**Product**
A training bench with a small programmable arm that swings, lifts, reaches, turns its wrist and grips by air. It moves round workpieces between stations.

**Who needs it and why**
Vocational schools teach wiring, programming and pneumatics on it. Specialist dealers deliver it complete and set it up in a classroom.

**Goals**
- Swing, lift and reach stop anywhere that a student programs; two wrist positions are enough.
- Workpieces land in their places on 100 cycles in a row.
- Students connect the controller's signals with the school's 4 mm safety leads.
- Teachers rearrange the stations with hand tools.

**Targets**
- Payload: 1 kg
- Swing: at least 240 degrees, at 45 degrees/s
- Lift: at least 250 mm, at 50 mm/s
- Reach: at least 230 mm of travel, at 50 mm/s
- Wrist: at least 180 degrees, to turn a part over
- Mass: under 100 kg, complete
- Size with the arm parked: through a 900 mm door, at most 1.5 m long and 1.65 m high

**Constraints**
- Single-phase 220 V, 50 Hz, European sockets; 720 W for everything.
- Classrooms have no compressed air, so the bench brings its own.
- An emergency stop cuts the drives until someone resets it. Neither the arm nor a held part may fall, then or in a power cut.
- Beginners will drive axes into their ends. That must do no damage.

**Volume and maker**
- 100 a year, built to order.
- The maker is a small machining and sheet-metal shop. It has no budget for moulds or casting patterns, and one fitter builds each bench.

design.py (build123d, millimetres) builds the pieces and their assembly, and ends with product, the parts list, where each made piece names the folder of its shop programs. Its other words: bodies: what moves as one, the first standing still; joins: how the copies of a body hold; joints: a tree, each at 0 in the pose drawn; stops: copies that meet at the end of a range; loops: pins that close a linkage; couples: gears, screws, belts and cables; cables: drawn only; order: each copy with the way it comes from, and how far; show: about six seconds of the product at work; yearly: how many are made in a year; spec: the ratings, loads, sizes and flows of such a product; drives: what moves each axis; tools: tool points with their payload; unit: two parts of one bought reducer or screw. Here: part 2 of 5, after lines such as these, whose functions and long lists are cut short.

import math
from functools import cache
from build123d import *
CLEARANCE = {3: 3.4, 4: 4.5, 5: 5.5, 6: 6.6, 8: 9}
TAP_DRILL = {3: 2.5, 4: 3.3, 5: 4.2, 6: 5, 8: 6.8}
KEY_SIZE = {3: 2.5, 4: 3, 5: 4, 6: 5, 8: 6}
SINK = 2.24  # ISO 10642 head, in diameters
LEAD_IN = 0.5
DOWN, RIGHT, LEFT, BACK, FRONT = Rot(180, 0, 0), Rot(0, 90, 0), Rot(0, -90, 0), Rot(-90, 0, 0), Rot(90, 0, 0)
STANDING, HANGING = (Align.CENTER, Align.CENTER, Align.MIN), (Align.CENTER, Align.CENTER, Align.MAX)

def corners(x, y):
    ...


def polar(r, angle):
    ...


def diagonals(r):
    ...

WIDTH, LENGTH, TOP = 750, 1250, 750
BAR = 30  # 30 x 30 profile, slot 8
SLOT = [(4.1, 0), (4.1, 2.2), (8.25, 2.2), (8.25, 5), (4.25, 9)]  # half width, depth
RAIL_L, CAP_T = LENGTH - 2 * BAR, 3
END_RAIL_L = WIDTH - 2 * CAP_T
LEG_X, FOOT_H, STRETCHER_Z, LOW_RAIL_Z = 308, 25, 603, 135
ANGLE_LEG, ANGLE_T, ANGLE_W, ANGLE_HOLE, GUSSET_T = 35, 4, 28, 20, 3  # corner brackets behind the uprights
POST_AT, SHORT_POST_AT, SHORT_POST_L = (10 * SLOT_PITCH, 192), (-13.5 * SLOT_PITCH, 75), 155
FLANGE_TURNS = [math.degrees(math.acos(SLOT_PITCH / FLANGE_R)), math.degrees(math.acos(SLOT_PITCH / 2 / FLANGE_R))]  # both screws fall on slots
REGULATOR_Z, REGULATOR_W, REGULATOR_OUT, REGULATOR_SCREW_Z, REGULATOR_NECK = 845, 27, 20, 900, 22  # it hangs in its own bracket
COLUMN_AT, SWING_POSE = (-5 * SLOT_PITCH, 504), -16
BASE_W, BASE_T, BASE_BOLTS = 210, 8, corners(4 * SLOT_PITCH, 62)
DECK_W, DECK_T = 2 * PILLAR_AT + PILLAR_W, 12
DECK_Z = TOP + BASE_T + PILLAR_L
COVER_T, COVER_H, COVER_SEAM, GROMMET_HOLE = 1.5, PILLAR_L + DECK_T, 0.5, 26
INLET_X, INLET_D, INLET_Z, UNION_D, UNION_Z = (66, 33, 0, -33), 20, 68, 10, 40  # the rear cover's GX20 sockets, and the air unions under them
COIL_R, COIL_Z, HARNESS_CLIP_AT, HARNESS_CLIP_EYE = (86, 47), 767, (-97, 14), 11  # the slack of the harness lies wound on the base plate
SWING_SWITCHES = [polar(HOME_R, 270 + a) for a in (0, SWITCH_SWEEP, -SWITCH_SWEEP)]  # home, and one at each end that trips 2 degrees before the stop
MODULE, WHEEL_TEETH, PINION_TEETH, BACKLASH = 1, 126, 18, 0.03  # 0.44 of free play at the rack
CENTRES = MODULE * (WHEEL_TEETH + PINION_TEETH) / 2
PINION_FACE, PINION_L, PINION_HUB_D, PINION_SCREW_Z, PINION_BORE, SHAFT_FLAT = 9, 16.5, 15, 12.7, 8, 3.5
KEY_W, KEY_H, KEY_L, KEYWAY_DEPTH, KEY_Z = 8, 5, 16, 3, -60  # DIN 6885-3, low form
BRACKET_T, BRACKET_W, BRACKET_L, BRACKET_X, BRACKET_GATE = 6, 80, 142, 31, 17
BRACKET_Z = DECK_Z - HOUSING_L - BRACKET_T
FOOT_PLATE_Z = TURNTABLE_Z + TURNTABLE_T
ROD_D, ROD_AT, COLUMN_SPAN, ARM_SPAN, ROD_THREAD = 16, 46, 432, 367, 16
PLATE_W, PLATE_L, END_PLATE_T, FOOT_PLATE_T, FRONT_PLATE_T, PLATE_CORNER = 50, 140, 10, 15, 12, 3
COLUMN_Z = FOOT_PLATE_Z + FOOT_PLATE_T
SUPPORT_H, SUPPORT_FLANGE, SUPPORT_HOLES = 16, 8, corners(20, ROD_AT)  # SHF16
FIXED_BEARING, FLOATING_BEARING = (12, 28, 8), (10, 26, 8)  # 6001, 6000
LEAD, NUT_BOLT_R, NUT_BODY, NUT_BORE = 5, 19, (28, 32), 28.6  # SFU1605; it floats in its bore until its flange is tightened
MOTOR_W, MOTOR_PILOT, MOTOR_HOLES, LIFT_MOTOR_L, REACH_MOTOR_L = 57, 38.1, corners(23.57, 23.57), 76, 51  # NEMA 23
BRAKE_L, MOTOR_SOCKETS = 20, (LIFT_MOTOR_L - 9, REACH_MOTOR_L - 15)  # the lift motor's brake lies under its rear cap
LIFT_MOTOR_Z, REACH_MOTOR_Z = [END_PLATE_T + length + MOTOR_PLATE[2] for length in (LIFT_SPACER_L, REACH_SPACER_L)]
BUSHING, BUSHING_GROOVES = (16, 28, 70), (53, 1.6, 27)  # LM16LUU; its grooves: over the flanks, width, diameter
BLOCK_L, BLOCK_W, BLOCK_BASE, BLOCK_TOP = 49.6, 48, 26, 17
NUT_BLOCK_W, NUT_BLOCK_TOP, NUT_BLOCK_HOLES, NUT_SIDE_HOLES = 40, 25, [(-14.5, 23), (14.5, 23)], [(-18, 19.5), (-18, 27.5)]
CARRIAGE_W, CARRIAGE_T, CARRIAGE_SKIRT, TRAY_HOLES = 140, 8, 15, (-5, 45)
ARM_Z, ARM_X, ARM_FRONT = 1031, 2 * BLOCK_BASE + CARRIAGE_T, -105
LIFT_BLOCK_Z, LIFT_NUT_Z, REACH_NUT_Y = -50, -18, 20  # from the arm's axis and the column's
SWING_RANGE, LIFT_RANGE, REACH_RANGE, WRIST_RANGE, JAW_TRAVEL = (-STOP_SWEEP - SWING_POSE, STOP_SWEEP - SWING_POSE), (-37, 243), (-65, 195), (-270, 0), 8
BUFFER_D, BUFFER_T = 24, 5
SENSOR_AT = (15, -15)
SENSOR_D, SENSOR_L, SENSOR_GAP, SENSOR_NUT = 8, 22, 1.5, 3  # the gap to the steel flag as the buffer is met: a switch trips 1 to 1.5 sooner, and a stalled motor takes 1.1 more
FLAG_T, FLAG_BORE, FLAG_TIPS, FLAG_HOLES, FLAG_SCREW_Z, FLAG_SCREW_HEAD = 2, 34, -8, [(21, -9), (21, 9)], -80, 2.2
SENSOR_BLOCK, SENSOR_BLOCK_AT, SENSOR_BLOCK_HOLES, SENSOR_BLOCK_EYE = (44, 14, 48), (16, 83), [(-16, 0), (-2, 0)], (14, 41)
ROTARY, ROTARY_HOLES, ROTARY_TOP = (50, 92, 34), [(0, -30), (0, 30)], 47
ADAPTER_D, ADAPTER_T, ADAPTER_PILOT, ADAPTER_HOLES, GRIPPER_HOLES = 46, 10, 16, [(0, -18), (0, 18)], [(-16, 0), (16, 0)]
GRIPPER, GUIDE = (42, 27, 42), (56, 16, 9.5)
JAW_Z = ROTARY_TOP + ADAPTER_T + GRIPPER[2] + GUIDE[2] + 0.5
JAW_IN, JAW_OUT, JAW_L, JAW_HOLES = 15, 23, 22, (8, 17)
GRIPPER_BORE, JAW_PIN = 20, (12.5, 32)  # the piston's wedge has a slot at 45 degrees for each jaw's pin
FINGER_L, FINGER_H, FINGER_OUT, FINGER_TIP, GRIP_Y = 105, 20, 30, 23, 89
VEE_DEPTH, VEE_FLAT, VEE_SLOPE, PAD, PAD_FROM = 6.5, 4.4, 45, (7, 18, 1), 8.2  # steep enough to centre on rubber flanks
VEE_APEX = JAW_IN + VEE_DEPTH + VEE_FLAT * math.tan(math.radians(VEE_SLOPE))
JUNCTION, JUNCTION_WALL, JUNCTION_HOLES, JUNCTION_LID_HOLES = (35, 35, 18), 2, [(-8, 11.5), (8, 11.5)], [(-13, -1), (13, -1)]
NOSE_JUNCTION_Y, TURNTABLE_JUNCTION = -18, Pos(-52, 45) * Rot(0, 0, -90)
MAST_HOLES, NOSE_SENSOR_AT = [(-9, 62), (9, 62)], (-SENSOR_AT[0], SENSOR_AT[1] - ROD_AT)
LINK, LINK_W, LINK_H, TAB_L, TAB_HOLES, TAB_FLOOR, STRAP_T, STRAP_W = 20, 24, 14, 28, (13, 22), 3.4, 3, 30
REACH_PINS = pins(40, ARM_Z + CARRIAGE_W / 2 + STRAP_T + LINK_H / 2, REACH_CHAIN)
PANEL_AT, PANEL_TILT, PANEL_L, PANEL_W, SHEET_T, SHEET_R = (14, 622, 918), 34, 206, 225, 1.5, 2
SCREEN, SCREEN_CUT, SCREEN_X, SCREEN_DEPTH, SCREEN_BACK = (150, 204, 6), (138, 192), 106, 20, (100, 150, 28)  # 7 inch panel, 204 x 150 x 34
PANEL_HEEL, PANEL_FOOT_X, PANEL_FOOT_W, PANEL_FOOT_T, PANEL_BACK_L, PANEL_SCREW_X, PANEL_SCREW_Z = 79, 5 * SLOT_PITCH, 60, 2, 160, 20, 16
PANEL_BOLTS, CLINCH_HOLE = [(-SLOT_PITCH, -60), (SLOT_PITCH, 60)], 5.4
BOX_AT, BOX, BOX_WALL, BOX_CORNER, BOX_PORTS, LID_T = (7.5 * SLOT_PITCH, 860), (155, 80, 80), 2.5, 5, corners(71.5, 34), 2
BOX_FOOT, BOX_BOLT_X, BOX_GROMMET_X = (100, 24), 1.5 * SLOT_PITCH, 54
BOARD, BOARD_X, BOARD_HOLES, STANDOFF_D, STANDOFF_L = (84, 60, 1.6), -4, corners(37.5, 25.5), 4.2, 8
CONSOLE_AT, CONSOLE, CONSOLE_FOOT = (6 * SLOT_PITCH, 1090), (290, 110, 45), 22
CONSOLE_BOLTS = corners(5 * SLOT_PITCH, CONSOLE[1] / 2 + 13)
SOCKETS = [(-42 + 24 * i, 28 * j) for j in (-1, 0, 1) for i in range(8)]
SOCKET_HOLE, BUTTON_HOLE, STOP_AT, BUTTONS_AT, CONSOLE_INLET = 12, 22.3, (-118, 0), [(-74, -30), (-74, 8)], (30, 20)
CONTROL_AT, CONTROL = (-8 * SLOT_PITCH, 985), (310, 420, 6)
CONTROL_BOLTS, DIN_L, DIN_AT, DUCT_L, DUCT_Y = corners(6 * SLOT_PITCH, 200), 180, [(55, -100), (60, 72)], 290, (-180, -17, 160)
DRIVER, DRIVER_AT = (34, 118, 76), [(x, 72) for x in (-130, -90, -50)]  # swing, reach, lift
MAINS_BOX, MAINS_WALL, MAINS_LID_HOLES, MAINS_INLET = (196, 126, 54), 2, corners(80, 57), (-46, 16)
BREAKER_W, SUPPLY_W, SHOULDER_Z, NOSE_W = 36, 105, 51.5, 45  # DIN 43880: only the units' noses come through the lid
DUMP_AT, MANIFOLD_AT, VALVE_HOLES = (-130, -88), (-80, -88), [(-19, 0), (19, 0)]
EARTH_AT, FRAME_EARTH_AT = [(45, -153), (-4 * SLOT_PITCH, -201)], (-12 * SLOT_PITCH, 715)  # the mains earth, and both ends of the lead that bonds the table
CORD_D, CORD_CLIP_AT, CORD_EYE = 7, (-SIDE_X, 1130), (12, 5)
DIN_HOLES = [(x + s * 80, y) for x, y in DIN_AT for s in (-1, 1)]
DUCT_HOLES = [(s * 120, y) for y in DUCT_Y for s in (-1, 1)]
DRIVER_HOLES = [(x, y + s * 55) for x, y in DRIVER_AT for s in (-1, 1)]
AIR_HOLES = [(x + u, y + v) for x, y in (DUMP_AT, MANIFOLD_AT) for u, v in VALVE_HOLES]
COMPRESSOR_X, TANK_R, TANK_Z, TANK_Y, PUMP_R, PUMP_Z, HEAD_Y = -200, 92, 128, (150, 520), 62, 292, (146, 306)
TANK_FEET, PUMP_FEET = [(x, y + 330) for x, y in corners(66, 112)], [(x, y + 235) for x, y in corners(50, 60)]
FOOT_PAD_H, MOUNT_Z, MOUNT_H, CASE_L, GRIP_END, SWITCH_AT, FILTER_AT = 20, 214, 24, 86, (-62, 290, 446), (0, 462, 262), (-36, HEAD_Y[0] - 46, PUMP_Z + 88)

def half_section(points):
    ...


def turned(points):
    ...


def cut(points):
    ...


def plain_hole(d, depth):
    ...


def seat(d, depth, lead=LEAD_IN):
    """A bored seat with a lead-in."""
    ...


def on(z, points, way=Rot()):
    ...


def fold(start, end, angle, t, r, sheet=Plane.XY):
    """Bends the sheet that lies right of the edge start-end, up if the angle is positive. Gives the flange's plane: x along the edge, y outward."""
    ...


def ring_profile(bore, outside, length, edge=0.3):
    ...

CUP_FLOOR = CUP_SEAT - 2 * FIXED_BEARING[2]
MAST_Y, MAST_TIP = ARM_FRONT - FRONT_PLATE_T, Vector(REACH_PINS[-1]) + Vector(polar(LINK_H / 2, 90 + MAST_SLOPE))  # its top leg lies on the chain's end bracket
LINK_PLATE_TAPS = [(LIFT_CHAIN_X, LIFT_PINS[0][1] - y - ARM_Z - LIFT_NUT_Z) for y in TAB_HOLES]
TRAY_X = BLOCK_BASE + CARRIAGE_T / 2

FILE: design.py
def make_chain_plate():
    with BuildPart() as part:
        with BuildSketch() as plan:
            Polygon((-66, -11), (-40, -11), (-12, 12), (-12, 33), (-36, 33), (-42, 10), (-66, 10), align=None)
            fillet(plan.vertices(), 2)
            for d, points in ((CLEARANCE[4], NUT_SIDE_HOLES), (3, LINK_PLATE_TAPS)):
                with Locations(*points):
                    Circle(d / 2, mode=Mode.SUBTRACT)
        extrude(amount=STRAP_T)
    return part.part


def make_chain_tray():
    with BuildPart() as part:
        with BuildSketch():
            with Locations((BLOCK_BASE, -11)):
                RectangleRounded(48, 65, 2, align=Align.MIN)
            for d, points in ((CLEARANCE[4], [(TRAY_X, y) for y in TRAY_HOLES]), (3, [(ARM_X, REACH_PINS[0][0] - y) for y in TAB_HOLES])):
                with Locations(*points):
                    Circle(d / 2, mode=Mode.SUBTRACT)
        extrude(amount=STRAP_T)
    return part.part


# ================================================================ controls
PANEL = Pos(PANEL_AT) * Rot(0, PANEL_TILT, 0) * Pos(0, 0, -SHEET_T)


def on_panel(x, z):
    """A place on the case's side, as distance down the slope and depth under the face's inside."""
    p = Plane(PANEL).to_local_coords(Vector(x, PANEL_AT[1], z))
    return p.X, -p.Z


def make_panel_case():
    half, length, floor = PANEL_W / 2 - SHEET_T - SHEET_R, PANEL_L - SHEET_T - SHEET_R, TOP + 1
    heel = on_panel(PANEL_HEEL, floor)
    toe = (length, heel[1] - (length - heel[0]) * math.tan(math.radians(PANEL_TILT)))
    screws = [on_panel(PANEL_FOOT_X + s * PANEL_SCREW_X, TOP + PANEL_SCREW_Z) for s in (-1, 1)]
    with BuildPart() as part:
        with BuildSketch():
            Rectangle(length, 2 * half, align=(Align.MIN, Align.CENTER))
            with Locations((SCREEN_X, 0)):
                Rectangle(*SCREEN_CUT, mode=Mode.SUBTRACT)
        extrude(amount=SHEET_T)
        for s in (-1, 1):
            side = fold(*[(0, s * half), (length - 2, s * half)][::s], -90, SHEET_T, SHEET_R)
            outline = [(0, SHEET_R), (length - 2, SHEET_R), (length - 2, toe[1] + 1), heel, (0, 12)]
            with BuildSketch(side):
                Polygon(*[(x if s > 0 else length - 2 - x, h - SHEET_R) for x, h in outline][::s], align=None)
                with Locations(*[(x if s > 0 else length - 2 - x, h - SHEET_R) for x, h in screws]):
                    Circle(2.5, mode=Mode.SUBTRACT)
            extrude(amount=SHEET_T)
        with BuildSketch(fold((length, half - 2), (length, 2 - half), -90, SHEET_T, SHEET_R)):
            Rectangle(2 * half - 4, toe[1] - 6, align=Align.MIN)
        extrude(amount=SHEET_T)
    return part.part


PANEL_LEAN = math.degrees(math.atan2(PANEL_AT[2] - TOP, PANEL_HEEL - PANEL_AT[0]))


def make_panel_foot():
    half, back, tab = PANEL_W / 2 - SHEET_T - PANEL_FOOT_T - SHEET_R, 1 - PANEL_FOOT_W / 2 - 3, PANEL_SCREW_X + 7
    with BuildPart() as part:
        with BuildSketch():
            with Locations((back, 0)):
                Rectangle(PANEL_FOOT_W + 2, 2 * half, align=(Align.MIN, Align.CENTER))
            with Locations(*PANEL_BOLTS):
                Circle(CLEARANCE[6] / 2, mode=Mode.SUBTRACT)
        extrude(amount=PANEL_FOOT_T)
        for s in (-1, 1):
            with BuildSketch(fold((-s * tab, s * half), (s * tab, s * half), 90, PANEL_FOOT_T, SHEET_R)):
                Rectangle(2 * tab, 20, align=Align.MIN)
                with Locations(*[(tab + k * PANEL_SCREW_X, PANEL_SCREW_Z - PANEL_FOOT_T - SHEET_R) for k in (-1, 1)]):
                    Circle(CLINCH_HOLE / 2, mode=Mode.SUBTRACT)
            extrude(amount=PANEL_FOOT_T)
        with BuildSketch(fold((back, -half), (back, half), round(PANEL_LEAN), PANEL_FOOT_T, SHEET_R)):
            Rectangle(2 * half, PANEL_BACK_L, align=Align.MIN)
            with Locations((2 * half - 40, 30)):
                Circle(GROMMET_HOLE / 2, mode=Mode.SUBTRACT)
        extrude(amount=PANEL_FOOT_T)
    return part.part


@cache
def box_section():
    with BuildSketch() as section:
        RectangleRounded(*BOX[:2], BOX_CORNER)
        with BuildSketch(mode=Mode.SUBTRACT) as room:
            Rectangle(BOX[0] - 2 * BOX_WALL, BOX[1] - 2 * BOX_WALL)
            with Locations(*BOX_PORTS):
                RectangleRounded(9, 9, 2, mode=Mode.SUBTRACT)
        with Locations(*BOX_PORTS):
            Circle(TAP_DRILL[4] / 2, mode=Mode.SUBTRACT)
    return section.sketch


def make_box_shell():
    with BuildPart() as part:
        extrude(box_section(), BOX[2])
        with Locations(*on(BOX[2], BOX_PORTS), *on(0, BOX_PORTS, DOWN)):
            plain_hole(4, 10)
    return part.part


def box_lid():
    with BuildSketch() as lid:
        RectangleRounded(*BOX[:2], BOX_CORNER)
        with Locations(*BOX_PORTS):
            Circle(CLEARANCE[4] / 2, mode=Mode.SUBTRACT)
    return lid.sketch


def make_box_front():
    with BuildPart() as part:
        extrude(box_lid(), LID_T)
    return part.part


STANDOFFS = [(BOARD_X + x, y) for x, y in BOARD_HOLES]


def make_box_back():
    half, edge = BOX_FOOT[0] / 2, BOX[1] / 2 - LID_T - SHEET_R
    with BuildPart() as part:
        with BuildSketch():
            add(box_lid())
            with Locations((0, edge)):
                Rectangle(BOX_FOOT[0], 10, align=(Align.CENTER, Align.MIN), mode=Mode.SUBTRACT)
            with Locations((-half - 1, edge + 3), (half + 1, edge + 3)):  # bend reliefs
                SlotOverall(10, 2, rotation=90, mode=Mode.SUBTRACT)
            with Locations((BOX_GROMMET_X, 0)):
                Circle(GROMMET_HOLE / 2, mode=Mode.SUBTRACT)
            with Locations(*STANDOFFS):
                Circle(STANDOFF_D / 2, mode=Mode.SUBTRACT)
        extrude(amount=LID_T)
        with BuildSketch(fold((-half, edge), (half, edge), 90, LID_T, SHEET_R)):
            Rectangle(*BOX_FOOT, align=Align.MIN)
            with Locations((half - BOX_BOLT_X, 14), (half + BOX_BOLT_X, 14)):
                Circle(CLEARANCE[6] / 2, mode=Mode.SUBTRACT)
        extrude(amount=LID_T)
    return part.part


def make_interface_board():
    with BuildPart() as part:
        with BuildSketch():
            Rectangle(*BOARD[:2])
            with Locations(*BOARD_HOLES):
                Circle(1.6, mode=Mode.SUBTRACT)
        extrude(amount=BOARD[2])
    return part.part


def make_console():
    bend = SHEET_T + SHEET_R
    x, y, wall = CONSOLE[0] / 2 - bend, CONSOLE[1] / 2 - bend, CONSOLE[2] - 2 * bend
    with BuildPart() as part:
        with BuildSketch():
            Rectangle(2 * x, 2 * y)
            for d, points in ((SOCKET_HOLE, SOCKETS), (BUTTON_HOLE, [STOP_AT, *BUTTONS_AT])):
                with Locations(*points):
                    Circle(d / 2, mode=Mode.SUBTRACT)
        extrude(amount=SHEET_T)
        for s in (-1, 1):
            side = fold((s * (2 - x), s * y), (s * (x - 2), s * y), -90, SHEET_T, SHEET_R)
            with BuildSketch(side):
                Rectangle(2 * x - 4, wall, align=Align.MIN)
            extrude(amount=SHEET_T)
            with BuildSketch(fold((0, wall), (2 * x - 4, wall), 90, SHEET_T, SHEET_R, side)):
                Rectangle(2 * x - 4, CONSOLE_FOOT, align=Align.MIN)
                with Locations(*[(x - 2 + u, v - CONSOLE[1] / 2 - SHEET_R) for u, v in CONSOLE_BOLTS[2:]]):
                    Circle(CLEARANCE[6] / 2, mode=Mode.SUBTRACT)
            extrude(amount=SHEET_T)
            with BuildSketch(fold((s * x, s * (y - 2)), (s * x, s * (2 - y)), -90, SHEET_T, SHEET_R)):
                Rectangle(2 * y - 4, wall + bend - 1, align=Align.MIN)
                if s < 0:
                    with Locations((y - 2 + CONSOLE_INLET[0], CONSOLE_INLET[1])):
                        Circle(GROMMET_HOLE / 2, mode=Mode.SUBTRACT)
            extrude(amount=SHEET_T)
    return part.part


GEAR_TAPS = DIN_HOLES + DUCT_HOLES + DRIVER_HOLES + AIR_HOLES


def make_control_plate():
    with BuildPart() as part:
        with BuildSketch():
            RectangleRounded(*CONTROL[:2], 5)
            for d, points in ((CLEARANCE[6], CONTROL_BOLTS), (4, GEAR_TAPS + EARTH_AT)):
                with Locations(*points):
                    Circle(d / 2, mode=Mode.SUBTRACT)
        extrude(amount=CONTROL[2])
    return part.part


# ================================================================ bought parts
def socket(z, across, depth):
    extrude(Plane.XY.offset(z) * Face(Wire.make_polygon([polar(across / math.sqrt(3), 60 * k) for k in range(6)])), depth, dir=(0, 0, -1), mode=Mode.SUBTRACT)


def shank(m, length):
    return [(0, -length), (m / 2, -length, min(0.12 * m, 0.6))]


@cache
def cap_screw(m, length):
    head = {3: 5.5, 4: 7, 5: 8.5, 6: 10, 8: 13}[m] / 2
    with BuildPart() as part:
        revolve(half_section([*shank(m, length), (m / 2, 0), (head, 0), (head, m, m / 10), (0, m)]), Axis.Z)
        socket(m, KEY_SIZE[m], 0.55 * m)
    return part.part


@cache
def button_screw(m, length):
    head, high = {3: 5.7, 4: 7.6, 6: 10.5, 8: 14}[m] / 2, 0.55 * m
    with BuildPart() as part:
        revolve(half_section([*shank(m, length), (m / 2, 0), (head, 0), (head, 0.15 * high), (0.8 * head, 0.65 * high), (0.45 * head, high), (0, high)]), Axis.Z)
        socket(high, 0.62 * m, 0.6 * high)
    return part.part


@cache
def flat_screw(m, length):
    head = SINK * m / 2
    with BuildPart() as part:
        revolve(half_section([*shank(m, length), (m / 2, m / 2 - head), (head, 0), (0, 0)]), Axis.Z)
        socket(0, 0.62 * m, 0.44 * m)
    return part.part


def set_screw(m, length):
    with BuildPart() as part:
        revolve(half_section([*shank(m, length), (m / 2, 0), (0, 0)]), Axis.Z)
        socket(0, m / 2, m / 2)
    return part.part


@cache
def ring(bore, outside, length):
    with BuildPart() as part:
        Cylinder(outside / 2, length, align=STANDING)
        Hole(bore / 2)
    return part.part


def inner_ring(bore, outside, width):
    return turned(ring_profile(bore, bore + 0.32 * (outside - bore), width))


def outer_ring(bore, outside, width):
    return turned([(bore / 2 + 0.16 * (outside - bore) + 0.3, 0), (outside / 2, 0, 0.3), (outside / 2, width, 0.3), (bore / 2 + 0.16 * (outside - bore) + 0.3, width)])


def slot_nut():
    with BuildPart() as part:
        with BuildSketch(Plane.XZ):
            Polygon((-3, -7.4), (3, -7.4), (6.7, -4.4), (6.7, -2.2), (3.9, -2.2), (3.9, -1), (-3.9, -1), (-3.9, -2.2), (-6.7, -2.2), (-6.7, -4.4), align=None)
        extrude(amount=8, both=True)
        with Locations((0, 5.5, -7.4)):  # the sprung ball that keeps it where it is put
            Sphere(SLOT[-1][1] - 7.4)
        Hole(3)
    return part.part


def corner_bracket():
    with BuildPart() as part:
        with BuildSketch():
            Polygon((0, 0), (ANGLE_LEG, 0), (ANGLE_LEG, ANGLE_T), (ANGLE_T, ANGLE_LEG), (0, ANGLE_LEG), align=None)
        extrude(amount=ANGLE_W / 2, both=True)
        with Locations((ANGLE_T, ANGLE_T)):
            Box(ANGLE_LEG, ANGLE_LEG, ANGLE_W - 2 * GUSSET_T, align=(Align.MIN, Align.MIN, Align.CENTER), mode=Mode.SUBTRACT)
        with Locations(Pos(ANGLE_HOLE, 0, 0) * FRONT, Pos(0, ANGLE_HOLE, 0) * LEFT):
            plain_hole(CLEARANCE[6], ANGLE_T)
    return part.part


def levelling_foot():
    with BuildPart() as part:
        revolve(half_section([(0, 0), (20, 0, 1), (20, 6), (9, 13), (4, 14), (4, FOOT_H + 20, 0.6), (0, FOOT_H + 20)]), Axis.Z)
    return part.part


def hex_nut(m, across, high):
    with BuildPart() as part:
        with BuildSketch():
            RegularPolygon(across / 2, 6, major_radius=False)
            Circle(m / 2, mode=Mode.SUBTRACT)
        extrude(amount=high)
    return part.part


def clinch_nut():
    return turned([(2, -0.9), (CLINCH_HOLE / 2, -0.9), (CLINCH_HOLE / 2, 0), (3.95, 0), (3.95, 2), (2, 2)])


def end_cap(screwed=False):
    with BuildPart() as part:
        with BuildSketch():
            RectangleRounded(BAR, BAR, 2)
        extrude(amount=CAP_T)
        fillet(part.edges().group_by(Axis.Z)[-1], 1)
        if screwed:
            Hole(CLEARANCE[8] / 2)
        else:
            Cylinder(TAP_DRILL[8] / 2 + 0.02, 6, align=HANGING)
    return part.part


def edge_trim():
    w, lip = SLOT[1]
    with BuildPart() as part:
        with BuildSketch(Plane.YZ):
            Rectangle(18, 1.2, align=(Align.CENTER, Align.MIN))
            Polygon((w - 1, 0), (w - 1, -4.2), (w - 0.4, -4.2), (w + 0.4, -lip - 0.3), (w, -lip), (w, 0), align=None)
            mirror(about=Plane.YZ)
        extrude(amount=END_RAIL_L / 2, both=True)
    return part.part


def grommet(t):
    r = GROMMET_HOLE / 2
    return turned([(10, -2), (r + 2, -2, 1), (r + 2, 0), (r, 0), (r, t), (r + 2, t), (r + 2, t + 2, 1), (10, t + 2)])


def shaft_key():
    with BuildPart() as part:
        with BuildSketch(Plane.YZ):
            SlotOverall(KEY_L, KEY_W, rotation=90)
        extrude(amount=KEY_H)
    return part.part


def shaft_nut():
    with BuildPart() as part:
        revolve(half_section([(15, 0), (22.5, 0, 0.5), (22.5, 7, 2), (15, 7)]), Axis.Z)
        with PolarLocations(22.5, 4):
            Box(4, 5, 14, mode=Mode.SUBTRACT)
    return part.part


def panel_socket():
    with BuildPart() as part:
        revolve(half_section([(0, -12), (7, -12), (7, -COVER_T - 2), (11.5, -COVER_T - 2), (11.5, -COVER_T), (INLET_D / 2, -COVER_T), (INLET_D / 2, 12, 0.5), (8, 12), (8, 3), (0, 3)]), Axis.Z)
        with Locations((7.6, 0, 3)):  # key
            Box(1.4, 2, 9, align=STANDING)
    return part.part


def cable_plug():
    with BuildPart() as part:
        revolve(half_section([(0, 3), (7.9, 3, 0.5), (7.9, 12.5), (INLET_D / 2, 12.5), (INLET_D / 2, 5), (11.5, 5, 0.5), (11.5, 16, 0.5), (9.5, 16), (9.5, 34), (5, 40), (5, 45), (0, 45)]), Axis.Z)
        with Locations((7.6, 0, 3)):
            Box(1.8, 2.3, 9.5, align=STANDING, mode=Mode.SUBTRACT)
    return part.part


def air_union():
    r = UNION_D / 2
    return turned([(1.55, -12), (4.2, -12), (4.2, -10.5), (3.5, -10.5), (3.5, -9), (r, -9), (r, -COVER_T - 3), (7, -COVER_T - 3), (7, -COVER_T), (r, -COVER_T),
                   (r, 9), (3.5, 9), (3.5, 10.5), (4.2, 10.5), (4.2, 12), (1.55, 12)])


def harness_clip():
    with BuildPart() as part:
        with BuildSketch(Plane.XZ):
            Rectangle(11, 1, align=(Align.CENTER, Align.MIN))
            with Locations((HARNESS_CLIP_EYE - 0.6, COIL_Z - TOP - BASE_T)):
                RectangleRounded(10.6, 18, 1.5)
                RectangleRounded(8.6, 16, 0.5, mode=Mode.SUBTRACT)
        extrude(amount=5, both=True)
        Hole(CLEARANCE[4] / 2)
    return part.part


def proximity_switch():
    return turned([(0, 0), (SENSOR_D / 2, 0, 0.5), (SENSOR_D / 2, SENSOR_L, 0.5), (0, SENSOR_L)])


def rod_support():
    with BuildPart() as part:
        with BuildSketch():
            Circle(15)
            with Locations((-20, 0), (20, 0)):
                Circle(5)
            make_hull()
        extrude(amount=SUPPORT_FLANGE)
        Cylinder(14, SUPPORT_H, align=STANDING)
        Box(18, 16.5, SUPPORT_H, align=(Align.CENTER, Align.MIN, Align.MIN))
        Hole(ROD_D / 2)
        Box(1.5, 20, SUPPORT_H, align=(Align.CENTER, Align.MIN, Align.MIN), mode=Mode.SUBTRACT)
        with Locations((-20, 0), (20, 0)):
            Hole(CLEARANCE[5] / 2)
        with Locations(Pos(-9, 12, 12) * LEFT):
            Cylinder(3.75, 8, align=STANDING, mode=Mode.SUBTRACT)
            plain_hole(CLEARANCE[4], 9)
            plain_hole(4, 18)
    return part.part


def ball_screw(span, motor_z):
    grooves = [p for k in range(int((span - 20) / LEAD)) for z in [-span + 5 + k * LEAD] for p in ((8, z), (6.8, z + 1), (6.8, z + 2), (8, z + 3))]
    tail = -span - FLOATING_BEARING[2]
    return turned([(0, tail - 3.5), (5, tail - 3.5, 0.5), (5, tail - 1.1), (4.8, tail - 1.1), (4.8, tail), (5, tail), (5, -span), (7, -span), (7, 2 - span), (8, 3 - span), *grooves,
                   (8, CUP_FLOOR), (6, CUP_FLOOR), (6, 22, 0.6), (5, 22), (5, motor_z - 23, 0.5), (0, motor_z - 23)])


def ball_nut():
    with BuildPart() as part:
        with BuildSketch():
            Circle(24)
            Rectangle(48, 40, mode=Mode.INTERSECT)
            with Locations(*diagonals(NUT_BOLT_R), (-NUT_BOLT_R, 0), (NUT_BOLT_R, 0)):
                Circle(CLEARANCE[5] / 2, mode=Mode.SUBTRACT)
        extrude(amount=-10)
        Cylinder(NUT_BODY[0] / 2, NUT_BODY[1], align=STANDING)
        Hole(8.05)
    return part.part


def locknut():
    with BuildPart() as part:
        revolve(half_section([(6, 0), (8, 0), (8, 4), (11, 4, 0.5), (11, 12, 0.5), (6, 12)]), Axis.Z)
        Box(19, 19, 24, mode=Mode.INTERSECT)
    return part.part


def coupling():
    slits = [p for z in (10, 13, 16, 19) for p in ((12.5, z), (10, z), (10, z + 1), (12.5, z + 1))]
    return turned([(5, 0), (12.5, 0, 0.5), *slits, (12.5, 30, 0.5), (4, 30), (4, 15), (5, 15)])


def motor_socket(z):
    return Pos(MOTOR_W / 2 + 7, 0, z) * RIGHT * Rot(0, 0, 90)


def stepper(length, socket_z, brake=0):
    end = length - brake
    rear = [(end - 10, end - 0.5, MOTOR_W), (end - 0.5, end + 0.5, MOTOR_W - 1.5), (end + 0.5, length, MOTOR_W)] if brake else [(end - 13, end, MOTOR_W)]
    with BuildPart() as part:
        with BuildSketch():
            RectangleRounded(MOTOR_W, MOTOR_W, 4)
            with Locations(*MOTOR_HOLES):
                Circle(2.5, mode=Mode.SUBTRACT)
        extrude(amount=5)
        for z0, z1, w in ((5, 14, MOTOR_W), (14, rear[0][0], MOTOR_W - 1), *rear):
            with BuildSketch(Plane.XY.offset(z0)):
                Rectangle(w, w)
                with Locations(*corners(MOTOR_W / 2, MOTOR_W / 2)):
                    RectangleRounded(20, 20, 5, mode=Mode.SUBTRACT)
            extrude(amount=z1 - z0)
        Cylinder(MOTOR_PILOT / 2 - 0.02, 1.6, align=HANGING)
        with Locations(Pos(0, 0, -1.6) * DOWN):
            plain_hole(8.1, 22)
        with Locations(motor_socket(socket_z)):
            Box(18, 9, 8, align=HANGING)
            Box(16, 7, 6, align=HANGING, mode=Mode.SUBTRACT)
            with Locations((0, 4, -3)):  # the latch's window
                Box(4.4, 2, 2, mode=Mode.SUBTRACT)
            with Locations((5, -3, 0)):  # key
                Box(1, 1, 6, align=HANGING)
    return part.part


def motor_plug():
    with BuildPart() as part:
        Box(15.8, 6.8, 12)
        with Locations((5, -3, 0.2)):
            Box(1.3, 1.3, 6.2, align=HANGING, mode=Mode.SUBTRACT)
        with BuildSketch(Plane.YZ):  # latch
            Polygon((3.4, -3.9), (4, -2.1), (3.4, -2.1), align=None)
        extrude(amount=2, both=True)
    return part.part


def stepper_shaft(flats=()):
    with BuildPart() as part:
        revolve(half_section([(0, -21), (4, -21, 0.5), (4, 20), (0, 20)]), Axis.Z)
        for angle in flats:
            with Locations(Rot(0, 0, angle) * Pos(SHAFT_FLAT, 0, -4)):
                Box(1, 8, 17, align=(Align.MIN, Align.CENTER, Align.MAX), mode=Mode.SUBTRACT)
    return part.part


def bushing():
    r, half, (flank, groove) = BUSHING[1] / 2, BUSHING[2] / 2, (BUSHING_GROOVES[0] / 2, BUSHING_GROOVES[2] / 2)
    end = [(r, flank - BUSHING_GROOVES[1]), (groove, flank - BUSHING_GROOVES[1]), (groove, flank), (r, flank), (r, half, 0.5), (8.02, half)]
    return turned([(p[0], -p[1], *p[2:]) for p in reversed(end)] + end)


def circlip(bore, outside, t):
    with BuildPart() as part:
        with BuildSketch():
            Circle(outside / 2)
            Circle(bore / 2, mode=Mode.SUBTRACT)
            Rectangle(outside, bore / 6, align=(Align.MAX, Align.CENTER), mode=Mode.SUBTRACT)
        extrude(amount=t)
    return part.part


ROTARY_PORTS = [Pos(x, -ROTARY[1] / 2, 24) * FRONT for x in (-8, 12)]
GRIPPER_PORTS = [Pos(GRIPPER[0] / 2, y, 16) * RIGHT for y in (-6.5, 6.5)]


def rotary_body():
    with BuildPart() as part:
        Box(*ROTARY, align=STANDING)
        chamfer(part.edges().filter_by(Axis.Y).group_by(Axis.Z)[-1], 2)
        with Locations(*[(s * ROTARY[0] / 2, 0, z) for s in (-1, 1) for z in (10, 22)]):  # grooves of the reed switches
            Box(5, ROTARY[1], 4, mode=Mode.SUBTRACT)
        with Locations(*[Pos(x, ROTARY[1] / 2, 20) * BACK for x in (-11, 11)]):  # end stops
            Cylinder(6, 4, align=STANDING)
            Cylinder(4, 8, align=STANDING)
        with Locations((0, 0, ROTARY[2])):
            plain_hole(20.2, 12)
        with Locations(*on(ROTARY[2], ROTARY_HOLES)):
            plain_hole(11, 6.5)
            plain_hole(CLEARANCE[6], ROTARY[2])
        with Locations(*ROTARY_PORTS):
            plain_hole(5, 6)
    return part.part


def rotary_table():
    with BuildPart() as part:
        revolve(half_section([(0, ROTARY[2] - 11.5), (10, ROTARY[2] - 11.5), (10, ROTARY[2] + 0.5), (22.5, ROTARY[2] + 0.5), (22.5, ROTARY_TOP, 0.5),
                              (ADAPTER_PILOT / 2, ROTARY_TOP, LEAD_IN), (ADAPTER_PILOT / 2, ROTARY_TOP - 3), (0, ROTARY_TOP - 3)]), Axis.Z)
        with Locations(*on(ROTARY_TOP, ADAPTER_HOLES)):
            plain_hole(4, 9)
    return part.part


def gripper_body():
    with BuildPart() as part:
        Box(*GRIPPER, align=STANDING)
        chamfer(part.edges().filter_by(Axis.Z), 2)
        with Locations(*[(x, y, 0) for x, y in corners(11, GRIPPER[1] / 2)]):
            Box(4, 5, GRIPPER[2], align=STANDING, mode=Mode.SUBTRACT)
        with Locations((0, 0, GRIPPER[2])):
            Box(*GUIDE, align=STANDING)
        with Locations((0, 0, GRIPPER[2] + 2)):
            Box(GUIDE[0], 10.1, GUIDE[2], align=STANDING, mode=Mode.SUBTRACT)
            Box(33, 10.1, 24, align=HANGING, mode=Mode.SUBTRACT)
        cut([(0, 4.5), (GRIPPER_BORE / 2 + 0.03, 4.5), (GRIPPER_BORE / 2 + 0.03, 9.5 + JAW_TRAVEL), (4.03, 9.5 + JAW_TRAVEL), (4.03, 20), (0, 20)])
        with Locations(DOWN):
            seat(ADAPTER_PILOT, 3)
        with Locations(*on(0, GRIPPER_HOLES, DOWN)):
            plain_hole(5, 12)
        with Locations(*GRIPPER_PORTS):
            plain_hole(5, 6)
    return part.part


def gripper_piston():
    with BuildPart() as part:
        revolve(half_section([(0, 4.7), (GRIPPER_BORE / 2, 4.7), (GRIPPER_BORE / 2, 9.3), (4, 9.3), (4, 20.5), (0, 20.5)]), Axis.Z)
        with BuildSketch(Plane.XZ):  # wedge
            with Locations((0, 20.5)):
                Rectangle(32, 15, align=(Align.CENTER, Align.MIN))
            for s in (-1, 1):
                with Locations((s * (JAW_PIN[0] - JAW_TRAVEL / 2), JAW_PIN[1] - JAW_TRAVEL / 2)):
                    SlotCenterToCenter(JAW_TRAVEL * math.sqrt(2), 3.06, rotation=45 * s, mode=Mode.SUBTRACT)
        extrude(amount=1.5, both=True)
    return part.part


def gripper_jaw():
    pin = (JAW_PIN[0], JAW_PIN[1] + ROTARY_TOP + ADAPTER_T - JAW_Z)
    with BuildPart() as part:
        with BuildSketch():
            Polygon((9, -7.9), (26, -7.9), (26, 0), (JAW_OUT, 0), (JAW_OUT, JAW_L), (JAW_IN, JAW_L), (JAW_IN, 0), (9, 0), align=None)
        extrude(amount=5, both=True)
        with Locations((pin[0], pin[1] - 3, -5)):  # lug beside the wedge
            Box(7, -pin[1], 3.3, align=(Align.CENTER, Align.MIN, Align.MIN))
        with Locations((*pin, 1.5)):
            Cylinder(1.5, 4, align=HANGING)
        with Locations(*[Pos(JAW_OUT, y, 0) * RIGHT for y in JAW_HOLES]):
            plain_hole(4, JAW_OUT - JAW_IN)
    return part.part


def air_fitting():
    with BuildPart() as part:
        revolve(half_section([(1.2, -4), (2.5, -4), (2.5, 0), (4, 0), (4, 11), (3, 11), (3, 12.5), (4.2, 12.5), (4.2, 14), (1.55, 14), (1.55, 4), (1.2, 4)]), Axis.Z)
    return part.part


JUNCTION_ENTRIES = [Pos(s * JUNCTION[0] / 2, y, 10) * way for s, way in ((1, RIGHT), (-1, LEFT)) for y in (-9, 7)] + [Pos(0, -JUNCTION[1] / 2, 10) * FRONT]


def junction_box():
    with BuildPart() as part:
        with BuildSketch():
            RectangleRounded(*JUNCTION[:2], 2)
        extrude(amount=JUNCTION[2])
        with Locations((0, 0, JUNCTION_WALL)):
            Box(JUNCTION[0] - 2 * JUNCTION_WALL, JUNCTION[1] - 2 * JUNCTION_WALL, JUNCTION[2], align=STANDING, mode=Mode.SUBTRACT)
        with Locations((0, -3.5)):  # terminals
            Box(18, 16, 12, align=STANDING)
        with Locations(*JUNCTION_LID_HOLES):
            Cylinder(3, JUNCTION[2], align=STANDING)
        with Locations(*on(JUNCTION[2], JUNCTION_LID_HOLES)):
            plain_hole(3, 9)
        with Locations(*JUNCTION_HOLES):
            Hole(CLEARANCE[4] / 2)
        with Locations(*JUNCTION_ENTRIES):
            plain_hole(5.2, JUNCTION_WALL)
    return part.part


def flat_lid(size, corner, holes, m, window=None):
    with BuildPart() as part:
        with BuildSketch():
            RectangleRounded(*size[:2], corner)
            with Locations(*holes):
                Circle(CLEARANCE[m] / 2, mode=Mode.SUBTRACT)
            if window:
                Rectangle(*window, mode=Mode.SUBTRACT)
        extrude(amount=LID_T)
    return part.part


def link_end(x, pinned):
    """The round end of a link's cheeks: the inner pair with pins, or the outer pair with eyes."""
    y0, y1 = (8.4, 10) if pinned else (10.1, LINK_W / 2)
    for s in (-1, 1):
        with Locations(Pos(x, s * (y0 + y1) / 2, 0) * FRONT):
            Cylinder(LINK_H / 2, y1 - y0)
            Box(7.5, LINK_H, y1 - y0, align=(Align.MAX if pinned else Align.MIN, Align.CENTER, Align.CENTER))
            if not pinned:
                Cylinder(2.55, y1 - y0, mode=Mode.SUBTRACT)
        if pinned:
            with Locations(Pos(x, s * 10.9, 0) * FRONT):
                Cylinder(2.5, 1.8)


def chain_link():
    with BuildPart() as part:
        with Locations((LINK / 2, 0, 0)):
            Box(LINK - LINK_H - 0.6, LINK_W, LINK_H)
            Box(10, 16.6, LINK_H)
            Box(10, 16.8, 10, mode=Mode.SUBTRACT)
        link_end(0, False)
        link_end(LINK, True)
    return part.part


def chain_end(pinned):
    way = -1 if pinned else 1
    with BuildPart() as part:
        with Locations((way * (TAB_L + 7.3) / 2, 0, 0)):
            Box(TAB_L - 7.3, LINK_W, LINK_H)
        with Locations((way * (TAB_L + 7.3) / 2, 0, TAB_FLOOR)):
            Box(TAB_L, 16.8, LINK_H, mode=Mode.SUBTRACT)
        link_end(0, pinned)
        with Locations(*[(way * x, 0) for x in TAB_HOLES]):
            Hole(CLEARANCE[3] / 2)
    return part.part


REGULATOR_PORTS = [Pos(0, -25, 0) * FRONT, Pos(0, 25, 0) * BACK]


def regulator():
    neck = REGULATOR_NECK / 2
    with BuildPart() as part:
        Box(REGULATOR_W, 30, 32)
        fillet(part.edges().filter_by(Axis.Z), 2)
        revolve(half_section([(0, -60), (3, -60), (3, -54), (10, -50), (12.5, -44), (12.5, -16), (neck, 16), (neck, 25), (10, 25), (10, 40, 2), (0, 40)]), Axis.Z)
        with Locations(Pos(-REGULATOR_W / 2, 0, 0) * LEFT):  # gauge
            Cylinder(12, 5, align=STANDING)
        with Locations(*REGULATOR_PORTS):
            Cylinder(6, 10, align=HANGING)
            plain_hole(6.1, 8)
    return part.part


def regulator_bracket():
    eye = REGULATOR_SCREW_Z - REGULATOR_Z
    with BuildPart() as part:
        with BuildSketch(Plane.XZ):
            Polygon((-15, 16), (REGULATOR_OUT, 16), (REGULATOR_OUT, eye + 8), (REGULATOR_OUT - 2, eye + 8), (REGULATOR_OUT - 2, 18), (-15, 18), align=None)
        extrude(amount=14, both=True)
        Hole(REGULATOR_NECK / 2 + 0.2)
        with Locations(Pos(REGULATOR_OUT, 0, eye) * RIGHT):
            plain_hole(CLEARANCE[6], 2)
    return part.part


DUMP_PORTS = [Pos(0, -16, 36), Pos(15, -16, 12) * RIGHT]
CHECK_H = 20  # the wrist's twin non-return valve, on top of its solenoid valve
MANIFOLD_INLET, MANIFOLD_PORTS = Pos(-20, -16, 12) * LEFT, on(54, [(-5.25, -6), (-5.25, 6)]) + on(54 + CHECK_H, [(5.25, -6), (5.25, 6)])


def valve_foot():
    Box(48, 14, 2, align=STANDING)
    with Locations(*VALVE_HOLES):
        Hole(CLEARANCE[4] / 2)


def dump_valve():
    with BuildPart() as part:
        valve_foot()
        Box(18, 56, 30, align=STANDING)
        with Locations((0, 38, 4)):  # coil
            Box(22, 20, 40, align=STANDING)
        with Locations(Pos(-9, -16, 12) * LEFT):  # silencer
            Cylinder(6, 14, align=STANDING)
        with Locations(*DUMP_PORTS):
            Cylinder(5.5, 6, align=HANGING)
            plain_hole(6.1, 10)
    return part.part


def valve_manifold():
    with BuildPart() as part:
        valve_foot()
        Box(28, 49, 22, align=STANDING)
        with Locations((-5.25, 0, 22), (5.25, 0, 22)):  # two valves, a coil at each end
            Box(10, 44, 26, align=STANDING)
            with Locations((0, 0, 2)):
                Box(10, 102, 20, align=STANDING)
        with Locations((5.25, 0, 48)):  # the wrist's twin non-return valve
            Box(10, 44, CHECK_H, align=STANDING)
        with Locations(Pos(14, -16, 12) * RIGHT, Pos(14, 16, 12) * RIGHT):  # silencers
            Cylinder(6, 14, align=STANDING)
        for ports, outside, bore in (([MANIFOLD_INLET], 11, 6.1), (MANIFOLD_PORTS, 8, 3.1)):
            with Locations(*ports):
                Cylinder(outside / 2, 6, align=HANGING)
                plain_hole(bore, 10)
    return part.part


CLIP_SEATS = [Rot(0, 0, a) * Pos(x, 8 - SCREEN_CUT[1] / 2, -SCREEN_DEPTH) * DOWN for a in (0, 180) for x in (-30, 30)]


def touch_panel():
    with BuildPart() as part:
        with BuildSketch():
            RectangleRounded(*SCREEN[:2], 4)
        extrude(amount=SCREEN[2])
        chamfer(part.edges().group_by(Axis.Z)[-1], 1.5)
        with Locations((-4, 0, SCREEN[2])):
            Box(96, 158, 2, align=HANGING, mode=Mode.SUBTRACT)
        Box(SCREEN_CUT[0] - 1, SCREEN_CUT[1] - 1, SCREEN_DEPTH, align=HANGING)
        Box(*SCREEN_BACK, align=HANGING)
        with Locations(*CLIP_SEATS):
            plain_hole(4, 10)
    return part.part


def panel_clip():
    with BuildPart() as part:
        with BuildSketch(Plane.YZ):
            Polygon((-6, 0), (10, 0), (10, SHEET_T - SCREEN_DEPTH), (13, SHEET_T - SCREEN_DEPTH), (13, 2), (-6, 2), align=None)
        extrude(amount=7, both=True)
        Hole(CLEARANCE[4] / 2)
    return part.part


def block(x, y, z):
    with BuildPart() as part:
        Box(x, y, z, align=STANDING)
    return part.part


def safety_socket():
    r = SOCKET_HOLE / 2
    return turned([(2, -16), (r - 0.5, -16), (r - 0.5, -7), (r + 0.4, -2), (r + 0.4, -SHEET_T - 0.05), (r - 0.1, -SHEET_T - 0.05), (r - 0.1, 0), (7.25, 0), (7.25, 2.5, 0.5), (2, 2.5)])


def lead_plug():
    return turned([(0, -15), (2.02, -15, 0.6), (2.02, 0), (5, 0), (5, 16), (3, 24), (0, 24)])

def earth_lug(m):
    with BuildPart() as part:
        Cylinder(m + 0.5, 1.5, align=STANDING)
        Box(3.5, m + 9, 1.5, align=(Align.CENTER, Align.MAX, Align.MIN))
        with Locations((0, -m - 2, 0)):  # the crimp barrel
            Box(3.5, 7, 3.5, align=(Align.CENTER, Align.MAX, Align.MIN))
        Hole((m + 0.3) / 2)
    return part.part


def cord_clip():
    with BuildPart() as part:
        with BuildSketch(Plane.XZ):
            Polygon((-7, 0), (CORD_EYE[0], 0), (CORD_EYE[0], 2), (-7, 2), align=None)
            with Locations(CORD_EYE):
                Circle(CORD_EYE[1])
                Circle(CORD_D / 2, mode=Mode.SUBTRACT)
        extrude(amount=6, both=True)
        Hole(CLEARANCE[6] / 2)
    return part.part


def mushroom_button():
    return turned([(0, -36), (10, -36), (10, -12), (11, -12), (11, 0), (15, 0), (15, 7), (9, 7), (9, 15), (20, 15), (20, 21), (14, 26), (0, 28)])


def push_button():
    return turned([(0, -36), (10, -36), (10, -12), (11, -12), (11, 0), (14.5, 0), (14.5, 9, 1), (11, 9), (11, 11, 1), (0, 11)])


def din_rail():
    with BuildPart() as part:
        with BuildSketch(Plane.YZ):  # EN 60715, 35 x 7.5
            Polygon((-13.5, 0), (13.5, 0), (13.5, 6.5), (17.5, 6.5), (17.5, 7.5), (12.5, 7.5), (12.5, 1), (-12.5, 1), (-12.5, 7.5), (-17.5, 7.5), (-17.5, 6.5), (-13.5, 6.5), align=None)
        extrude(amount=DIN_L / 2, both=True)
        with Locations((-80, 0), (80, 0)):
            Hole(CLEARANCE[4] / 2)
    return part.part


def din_unit(width, depth, shoulder, height, terminals, nose=NOSE_W):
    with BuildPart() as part:
        with Locations((0, 0, 4)):
            Box(width, depth, shoulder - 4, align=STANDING)
            Box(width, nose, height - 4, align=STANDING)
            Box(width, 31, 2.5, align=STANDING, mode=Mode.SUBTRACT)
        with Locations((0, 0, 6.5)):
            Box(width, 35, 1, align=STANDING, mode=Mode.SUBTRACT)
        with Locations((0, 0, shoulder)):
            with GridLocations(width / terminals, depth * 0.8, terminals, 2):
                plain_hole(4, 4)
    return part.part


GLAND_PLACE, MAINS_OUTLET = Pos(-MAINS_BOX[0] / 2, *MAINS_INLET) * LEFT, Pos(55, MAINS_BOX[1] / 2, 20) * BACK


def mains_box():
    with BuildPart() as part:
        with BuildSketch():
            RectangleRounded(*MAINS_BOX[:2], 4)
        extrude(amount=MAINS_BOX[2])
        with Locations((0, 0, MAINS_WALL)):
            Box(MAINS_BOX[0] - 2 * MAINS_WALL, MAINS_BOX[1] - 2 * MAINS_WALL, MAINS_BOX[2], align=STANDING, mode=Mode.SUBTRACT)
        with Locations(*MAINS_LID_HOLES):
            Cylinder(4.5, MAINS_BOX[2], align=STANDING)
        with Locations(*on(MAINS_BOX[2], MAINS_LID_HOLES)):
            plain_hole(4, 12)
        with Locations((-80, 0), (80, 0)):
            Hole(CLEARANCE[4] / 2)
        with Locations((EARTH_AT[0][0] - DIN_AT[0][0] - 12, EARTH_AT[0][1] - DIN_AT[0][1], 0)):  # the earth lug lies on the bare plate
            Box(38, 12, MAINS_WALL, align=STANDING, mode=Mode.SUBTRACT)
        with Locations(GLAND_PLACE):
            Cylinder(11, 8, align=HANGING)
            plain_hole(16, 8)
        with Locations(MAINS_OUTLET):
            plain_hole(5, MAINS_WALL)
        with Locations((0, 0, 42)):  # vents in both end walls
            with GridLocations(MAINS_BOX[0] - MAINS_WALL, 6, 2, 10):
                Box(MAINS_WALL, 2, 14, mode=Mode.SUBTRACT)
    return part.part


def cable_gland():
    with BuildPart() as part:
        revolve(half_section([(0, -8), (8, -8), (8, 3.5), (7.6, 3.5), (7.6, 5.5), (10.6, 5.5), (10.6, 19), (10, 20), (7.6, 25), (0, 25)]), Axis.Z)
        add(hex_nut(8, 19, 3.5))
        Hole(CORD_D / 2)
    return part.part


def stepper_driver():
    with BuildPart() as part:
        Box(*DRIVER[:2], 2, align=STANDING)
        Box(DRIVER[0], 100, DRIVER[2], align=STANDING)
        with Locations((-DRIVER[0] / 2, 0, 8)):  # fins
            with GridLocations(1, 9, 1, 10):
                Box(14, 5, DRIVER[2], align=STANDING, mode=Mode.SUBTRACT)
        with Locations(*on(DRIVER[2], [(0, -22), (0, 22)])):
            Box(12, 38, 10, align=STANDING)
        with Locations((0, -55), (0, 55)):
            Hole(CLEARANCE[4] / 2)
    return part.part


def duct():
    with BuildPart() as part:
        Box(DUCT_L, 25, 30, align=STANDING)
        with Locations((0, 0, 1.5)):
            Box(DUCT_L, 22, 30, align=STANDING, mode=Mode.SUBTRACT)
        with Locations((0, 0, 8)):
            with GridLocations(20, 1, 14, 1):
                Box(8, 25, 22, align=STANDING, mode=Mode.SUBTRACT)
        with Locations((-120, 0), (120, 0)):
            Hole(CLEARANCE[4] / 2)
    return part.part


def duct_lid():
    with BuildPart() as part:
        Box(DUCT_L, 27, 5, align=STANDING)
        Box(DUCT_L, 25, 3.5, align=STANDING, mode=Mode.SUBTRACT)
    return part.part


def mains_plug():
    with BuildPart() as part:
        revolve(half_section([(0, 0), (18, 0), (18, 20), (7, 50), (0, 50)]), Axis.Z)
        with Locations((-9.5, 0), (9.5, 0)):
            Cylinder(2.4, 19, align=HANGING)
    return part.part


def air_tank():
    length, middle = TANK_Y[1] - TANK_Y[0], Pos(0, sum(TANK_Y) / 2, TANK_Z) * BACK
    with BuildPart() as part:
        with Locations(middle):
            Cylinder(TANK_R, length)
        fillet(part.edges().filter_by(GeomType.CIRCLE), 60)
        with Locations(*[middle * Pos(0, 0, s * (length / 2 - 64)) for s in (-1, 1)]):  # the seams of its dished ends
            Cylinder(TANK_R + 1, 5)
        with Locations(*on(FOOT_PAD_H, TANK_FEET)):
            Box(26, 44, 70, align=STANDING)
        with Locations(*on(MOUNT_Z, PUMP_FEET)):
            Box(20, 22, 50, align=HANGING)
        with Locations(SWITCH_AT):
            Cylinder(11, 52, align=HANGING)
            Cylinder(6, 10, align=STANDING)
        with BuildLine() as handle:
            FilletPolyline((-70, 350, 180), (-78, 335, 330), (GRIP_END[0], 315, GRIP_END[2]), (GRIP_END[0], GRIP_END[1] - 85, GRIP_END[2]), radius=18)
        with BuildSketch(Plane(handle.wire() @ 0, z_dir=handle.wire() % 0)):
            Circle(9)
        sweep()
        with BuildPart(mode=Mode.SUBTRACT) as room:
            with Locations(middle):
                Cylinder(TANK_R - 2.5, length - 5)
            fillet(room.edges().filter_by(GeomType.CIRCLE), 57.5)
        with Locations(*on(FOOT_PAD_H, TANK_FEET, DOWN), *on(MOUNT_Z, PUMP_FEET)):
            plain_hole(6, 12)
    return part.part


def pump_case():
    with BuildPart() as part:
        with Locations(BACK):
            Cylinder(PUMP_R, CASE_L)
        with Locations(Pos(0, CASE_L / 2, 0) * BACK, Pos(0, -CASE_L / 2, 0) * FRONT):
            plain_hole(100, 5)
        with Locations(*[Rot(0, a, 0) * Pos(PUMP_R, y, 0) for a in (-28, 8, 172, 208) for y in (-14, 22)]):  # vents
            Box(10, 5, 22, mode=Mode.SUBTRACT)
        Cylinder(38, 76, align=STANDING)
        with BuildSketch(Plane.XY.offset(76)):  # finned head
            RectangleRounded(96, 92, 10)
        extrude(amount=32)
        with BuildSketch(Plane.XZ):  # its bevelled flanks, and the seam of its gasket
            Polygon((48, 92), (48, 108), (32, 108), align=None)
            with Locations((48, 82)):
                Rectangle(4, 1.5)
            mirror(about=Plane.YZ)
        extrude(amount=46, both=True, mode=Mode.SUBTRACT)
        with Locations((0, 0, 108)):
            with GridLocations(8.5, 1, 7, 1):
                Box(5, 92, 14, align=HANGING, mode=Mode.SUBTRACT)
        with Locations(*on(92, corners(39, 26) + [(0, -39), (0, 39)])):  # head screws
            Cylinder(6, 16, align=STANDING, mode=Mode.SUBTRACT)
            add(cap_screw(5, 2))
    return part.part


def pump():
    with BuildPart() as part:
        for y, turn in zip(HEAD_Y, (0, 180)):
            with Locations(Pos(0, y, PUMP_Z) * Rot(0, 0, turn)):
                add(pump_case())
        with Locations(*[Pos(x, sum(HEAD_Y) / 2, PUMP_Z + 86) * BACK for x in (-18, 18)]):
            Cylinder(6, HEAD_Y[1] - HEAD_Y[0] - 80)
        with Locations(*on(MOUNT_Z + MOUNT_H, PUMP_FEET)):
            Box(22, 16, 30, align=STANDING)
        with Locations(*on(MOUNT_Z + MOUNT_H, PUMP_FEET, DOWN)):
            plain_hole(6, 12)
        with Locations(Pos(FILTER_AT) * FRONT):
            plain_hole(8, 12)
    return part.part


def fan_cover():
    with BuildPart() as part:
        Cylinder(PUMP_R + 1, 20, align=STANDING)
        fillet(part.edges().sort_by(Axis.Z)[-1], 6)
        with Locations((0, 0, 20)):
            with PolarLocations(37, 16):
                Box(32, 5, 8, mode=Mode.SUBTRACT)
        Cylinder(50.02, 4, align=HANGING)
    return part.part


RELIEF_PORT, COCK_STEM = Pos(-31, 0, 12) * LEFT, Pos(44, 10, 4) * DOWN


def pressure_switch():
    with BuildPart() as part:
        Box(62, 70, 72, align=STANDING)
        fillet(part.edges().filter_by(Axis.Z) + part.edges().group_by(Axis.Z)[-1], 8)
        with Locations(Pos(31, 10, 12) * RIGHT):  # outlet cock
            Cylinder(8, 26, align=STANDING)
        with Locations(Pos(0, 35, 14) * BACK):  # gauge
            Cylinder(21, 22, align=STANDING)
        with Locations(COCK_STEM):
            plain_hole(6, 5)
        with Locations(RELIEF_PORT):
            plain_hole(8, 10)
        with Locations(DOWN):
            plain_hole(12, 12)
    return part.part


def cock_lever():
    with BuildPart() as part:
        with BuildSketch(Plane.XY.offset(3)):
            with Locations((12, 0)):
                SlotOverall(36, 12)
        extrude(amount=6)
        with Locations((0, 0, 3)):
            Cylinder(3.02, 8, align=HANGING)
    return part.part


def puck(d, length, edge, stud=0, under=0, over=0):
    """A round block, with a stud or spigot at either end if it has one."""
    low = [(0, -under), (stud / 2, -under), (stud / 2, 0)] if under else [(0, 0)]
    high = [(stud / 2, length), (stud / 2, length + over), (0, length + over)] if over else [(0, length)]
    return turned([*low, (d / 2, 0, edge), (d / 2, length, edge), *high])


# ================================================================ places
def each(places, part):
    return [place * part for place in places]


def raised(places, z):
    return [place * Pos(0, 0, z) for place in places]


def pattern(places, z, points, way=Rot()):
    return [place * p for place in places for p in on(z, points, way)]


BASE = Pos(*COLUMN_AT, 0)
COLUMN = BASE * Rot(0, 0, SWING_POSE)  # x toward the arm's side, y toward its tail
ENDS = [Pos(0, 0, 0), Pos(0, LENGTH, 0) * Rot(0, 0, 180)]
DRIVE_ENDS = [COLUMN * Pos(0, 0, COLUMN_Z + COLUMN_SPAN), COLUMN * Pos(ARM_X, ARM_FRONT + ARM_SPAN, ARM_Z) * BACK]
LIFT_END, REACH_END = DRIVE_ENDS
SPANS, MOTOR_Z = (COLUMN_SPAN, ARM_SPAN), (LIFT_MOTOR_Z, REACH_MOTOR_Z)
HAND = COLUMN * Pos(ARM_X, MAST_Y, ARM_Z) * FRONT  # z toward the fingers, y up
GRIPPER_AT = HAND * Pos(0, 0, ROTARY_TOP + ADAPTER_T)
JAWS = [HAND * Pos(0, 0, JAW_Z) * Rot(0, 0, a) * FRONT for a in (0, 180)]
PADS = [jaw * Pos(VEE_APEX, GRIP_Y, 0) * Rot(0, 0, s * VEE_SLOPE) * Pos(0, s * (PAD_FROM + PAD[0] / 2), 0) * LEFT * Rot(0, 0, 90) for jaw in JAWS for s in (-1, 1)]
PINION = BASE * Pos(CENTRES, 0, 0) * Rot(0, 0, 180 / PINION_TEETH - SWING_POSE * WHEEL_TEETH / PINION_TEETH)
MOTORS = [end * Pos(0, 0, z) for end, z in zip(DRIVE_ENDS, MOTOR_Z)] + [BASE * Pos(CENTRES, 0, BRACKET_Z + BRACKET_T) * Rot(0, 0, 90)]  # lift, reach, swing
MOTOR_PLUGS = [motor * motor_socket(MOTOR_SOCKETS[k > 0]) for k, motor in enumerate(MOTORS)]
JUNCTIONS = [COLUMN * Pos(0, 0, FOOT_PLATE_Z) * TURNTABLE_JUNCTION, HAND * Pos(PLATE_W / 2, NOSE_JUNCTION_Y, -FRONT_PLATE_T / 2 - JUNCTION_HOLES[0][1]) * RIGHT * Rot(0, 0, 90)]
ACROSS = BACK * Rot(0, 0, 180)  # a block of the reach, with its base toward the column
BLOCKS = [COLUMN * Pos(0, s * ROD_AT, ARM_Z + LIFT_BLOCK_Z) for s in (-1, 1)] + [COLUMN * Pos(ARM_X, 0, ARM_Z + s * ROD_AT) * ACROSS for s in (-1, 1)]
NUTS = [COLUMN * Pos(0, 0, ARM_Z + LIFT_NUT_Z), COLUMN * Pos(ARM_X, REACH_NUT_Y, ARM_Z) * ACROSS]
SUPPORTS = [end * Rot(0, 0, a) * Pos(0, ROD_AT, 0) for end in (COLUMN * Pos(0, 0, COLUMN_Z), LIFT_END * DOWN, REACH_END * DOWN) for a in (0, 180)]
CLAMPS = [COLUMN * Pos(0, -ROD_AT, ARM_Z + LIFT_BLOCK_Z + BUSHING[2] / 2 + LIFT_RANGE[1] + BUFFER_T),
          COLUMN * Pos(ARM_X, BUSHING[2] / 2 + REACH_RANGE[1] + BUFFER_T, ARM_Z - ROD_AT) * BACK * Rot(0, 0, -90)]
FLAGS = [block * way * Pos(0, 0, BLOCK_L / 2) for block, way in ((BLOCKS[0], Rot()), (BLOCKS[2], Rot()), (BLOCKS[2], DOWN))]
SENSOR_BACK, LOW_SENSOR_Y = BUFFER_T + (BUSHING[2] - BLOCK_L) / 2 - FLAG_T - SENSOR_GAP, CARRIAGE_W / 2 + FLAG_SCREW_HEAD + SENSOR_GAP
SENSOR_BLOCK_PLACE = COLUMN * Pos(*SENSOR_BLOCK_AT, FOOT_PLATE_Z)
HOME_SWITCH, *SWING_ENDS = pattern([BASE], DECK_Z + DECK_T - 0.5, SWING_SWITCHES, DOWN)
SENSORS = [HOME_SWITCH, COLUMN * Pos(SENSOR_BLOCK_AT[0] + SENSOR_BLOCK_EYE[0], LOW_SENSOR_Y, FOOT_PLATE_Z + SENSOR_BLOCK_EYE[1]) * BACK,
           *[clamp * Pos(*SENSOR_AT, -SENSOR_BACK) for clamp in CLAMPS], HAND * Pos(*NOSE_SENSOR_AT, -FRONT_PLATE_T - SENSOR_BACK), *SWING_ENDS]
SENSOR_NUTS = [DECK_T - 0.5, SENSOR_BLOCK_AT[1] + SENSOR_BLOCK[1] / 2 - LOW_SENSOR_Y, *[SENSOR_BACK - SENSOR_NUT] * 3, *[DECK_T - 0.5] * 2]
FLANGES = [Pos(*at, TOP) * Rot(0, 0, a) for at, a in zip((POST_AT, SHORT_POST_AT), FLANGE_TURNS)]
COVERS = [BASE * Rot(0, 0, a) * Pos(0, -DECK_W / 2, TOP + BASE_T) * FRONT for a in (0, 180)]
INLETS, UNIONS = [pattern(COVERS[1:], COVER_T, [(-x, z) for x in INLET_X]) for z in (INLET_Z, UNION_Z)]  # swing, signals, lift, reach; wrist and gripper
PANEL_FOOT = Pos(PANEL_FOOT_X, PANEL_AT[1], TOP)
PANEL_GROMMET = PANEL_FOOT * Pos(-2 - PANEL_FOOT_W / 2, PANEL_W / 2 - SHEET_T - PANEL_FOOT_T - SHEET_R - 40, PANEL_FOOT_T + SHEET_R) * Rot(0, round(PANEL_LEAN), 0) * Pos(-30, 0, -PANEL_FOOT_T - SHEET_R)
CASE_SCREWS = [PANEL_FOOT * Pos(k * PANEL_SCREW_X, s * PANEL_W / 2, PANEL_SCREW_Z) * way for s, way in ((-1, FRONT), (1, BACK)) for k in (-1, 1)]
SCREEN_AT = PANEL * Pos(SCREEN_X, 0, SHEET_T)
BOX_FRONT = Pos(*BOX_AT, TOP + BOX[1] / 2) * BACK
BOX_BACK = BOX_FRONT * Pos(0, 0, BOX[2])
BOARD_AT = BOX_BACK * Pos(BOARD_X, 0, LID_T - STANDOFF_L) * DOWN
CONSOLE_TOP = Pos(*CONSOLE_AT, TOP + CONSOLE[2])
CONSOLE_GROMMET = CONSOLE_TOP * Pos(SHEET_T - CONSOLE[0] / 2, CONSOLE_INLET[0], -SHEET_T - SHEET_R - CONSOLE_INLET[1]) * LEFT
CONTROLS = Pos(*CONTROL_AT, TOP + CONTROL[2])
MAINS_AT = CONTROLS * Pos(*DIN_AT[0])
DIN_RAILS = [MAINS_AT * Pos(0, 0, MAINS_WALL), CONTROLS * Pos(*DIN_AT[1])]
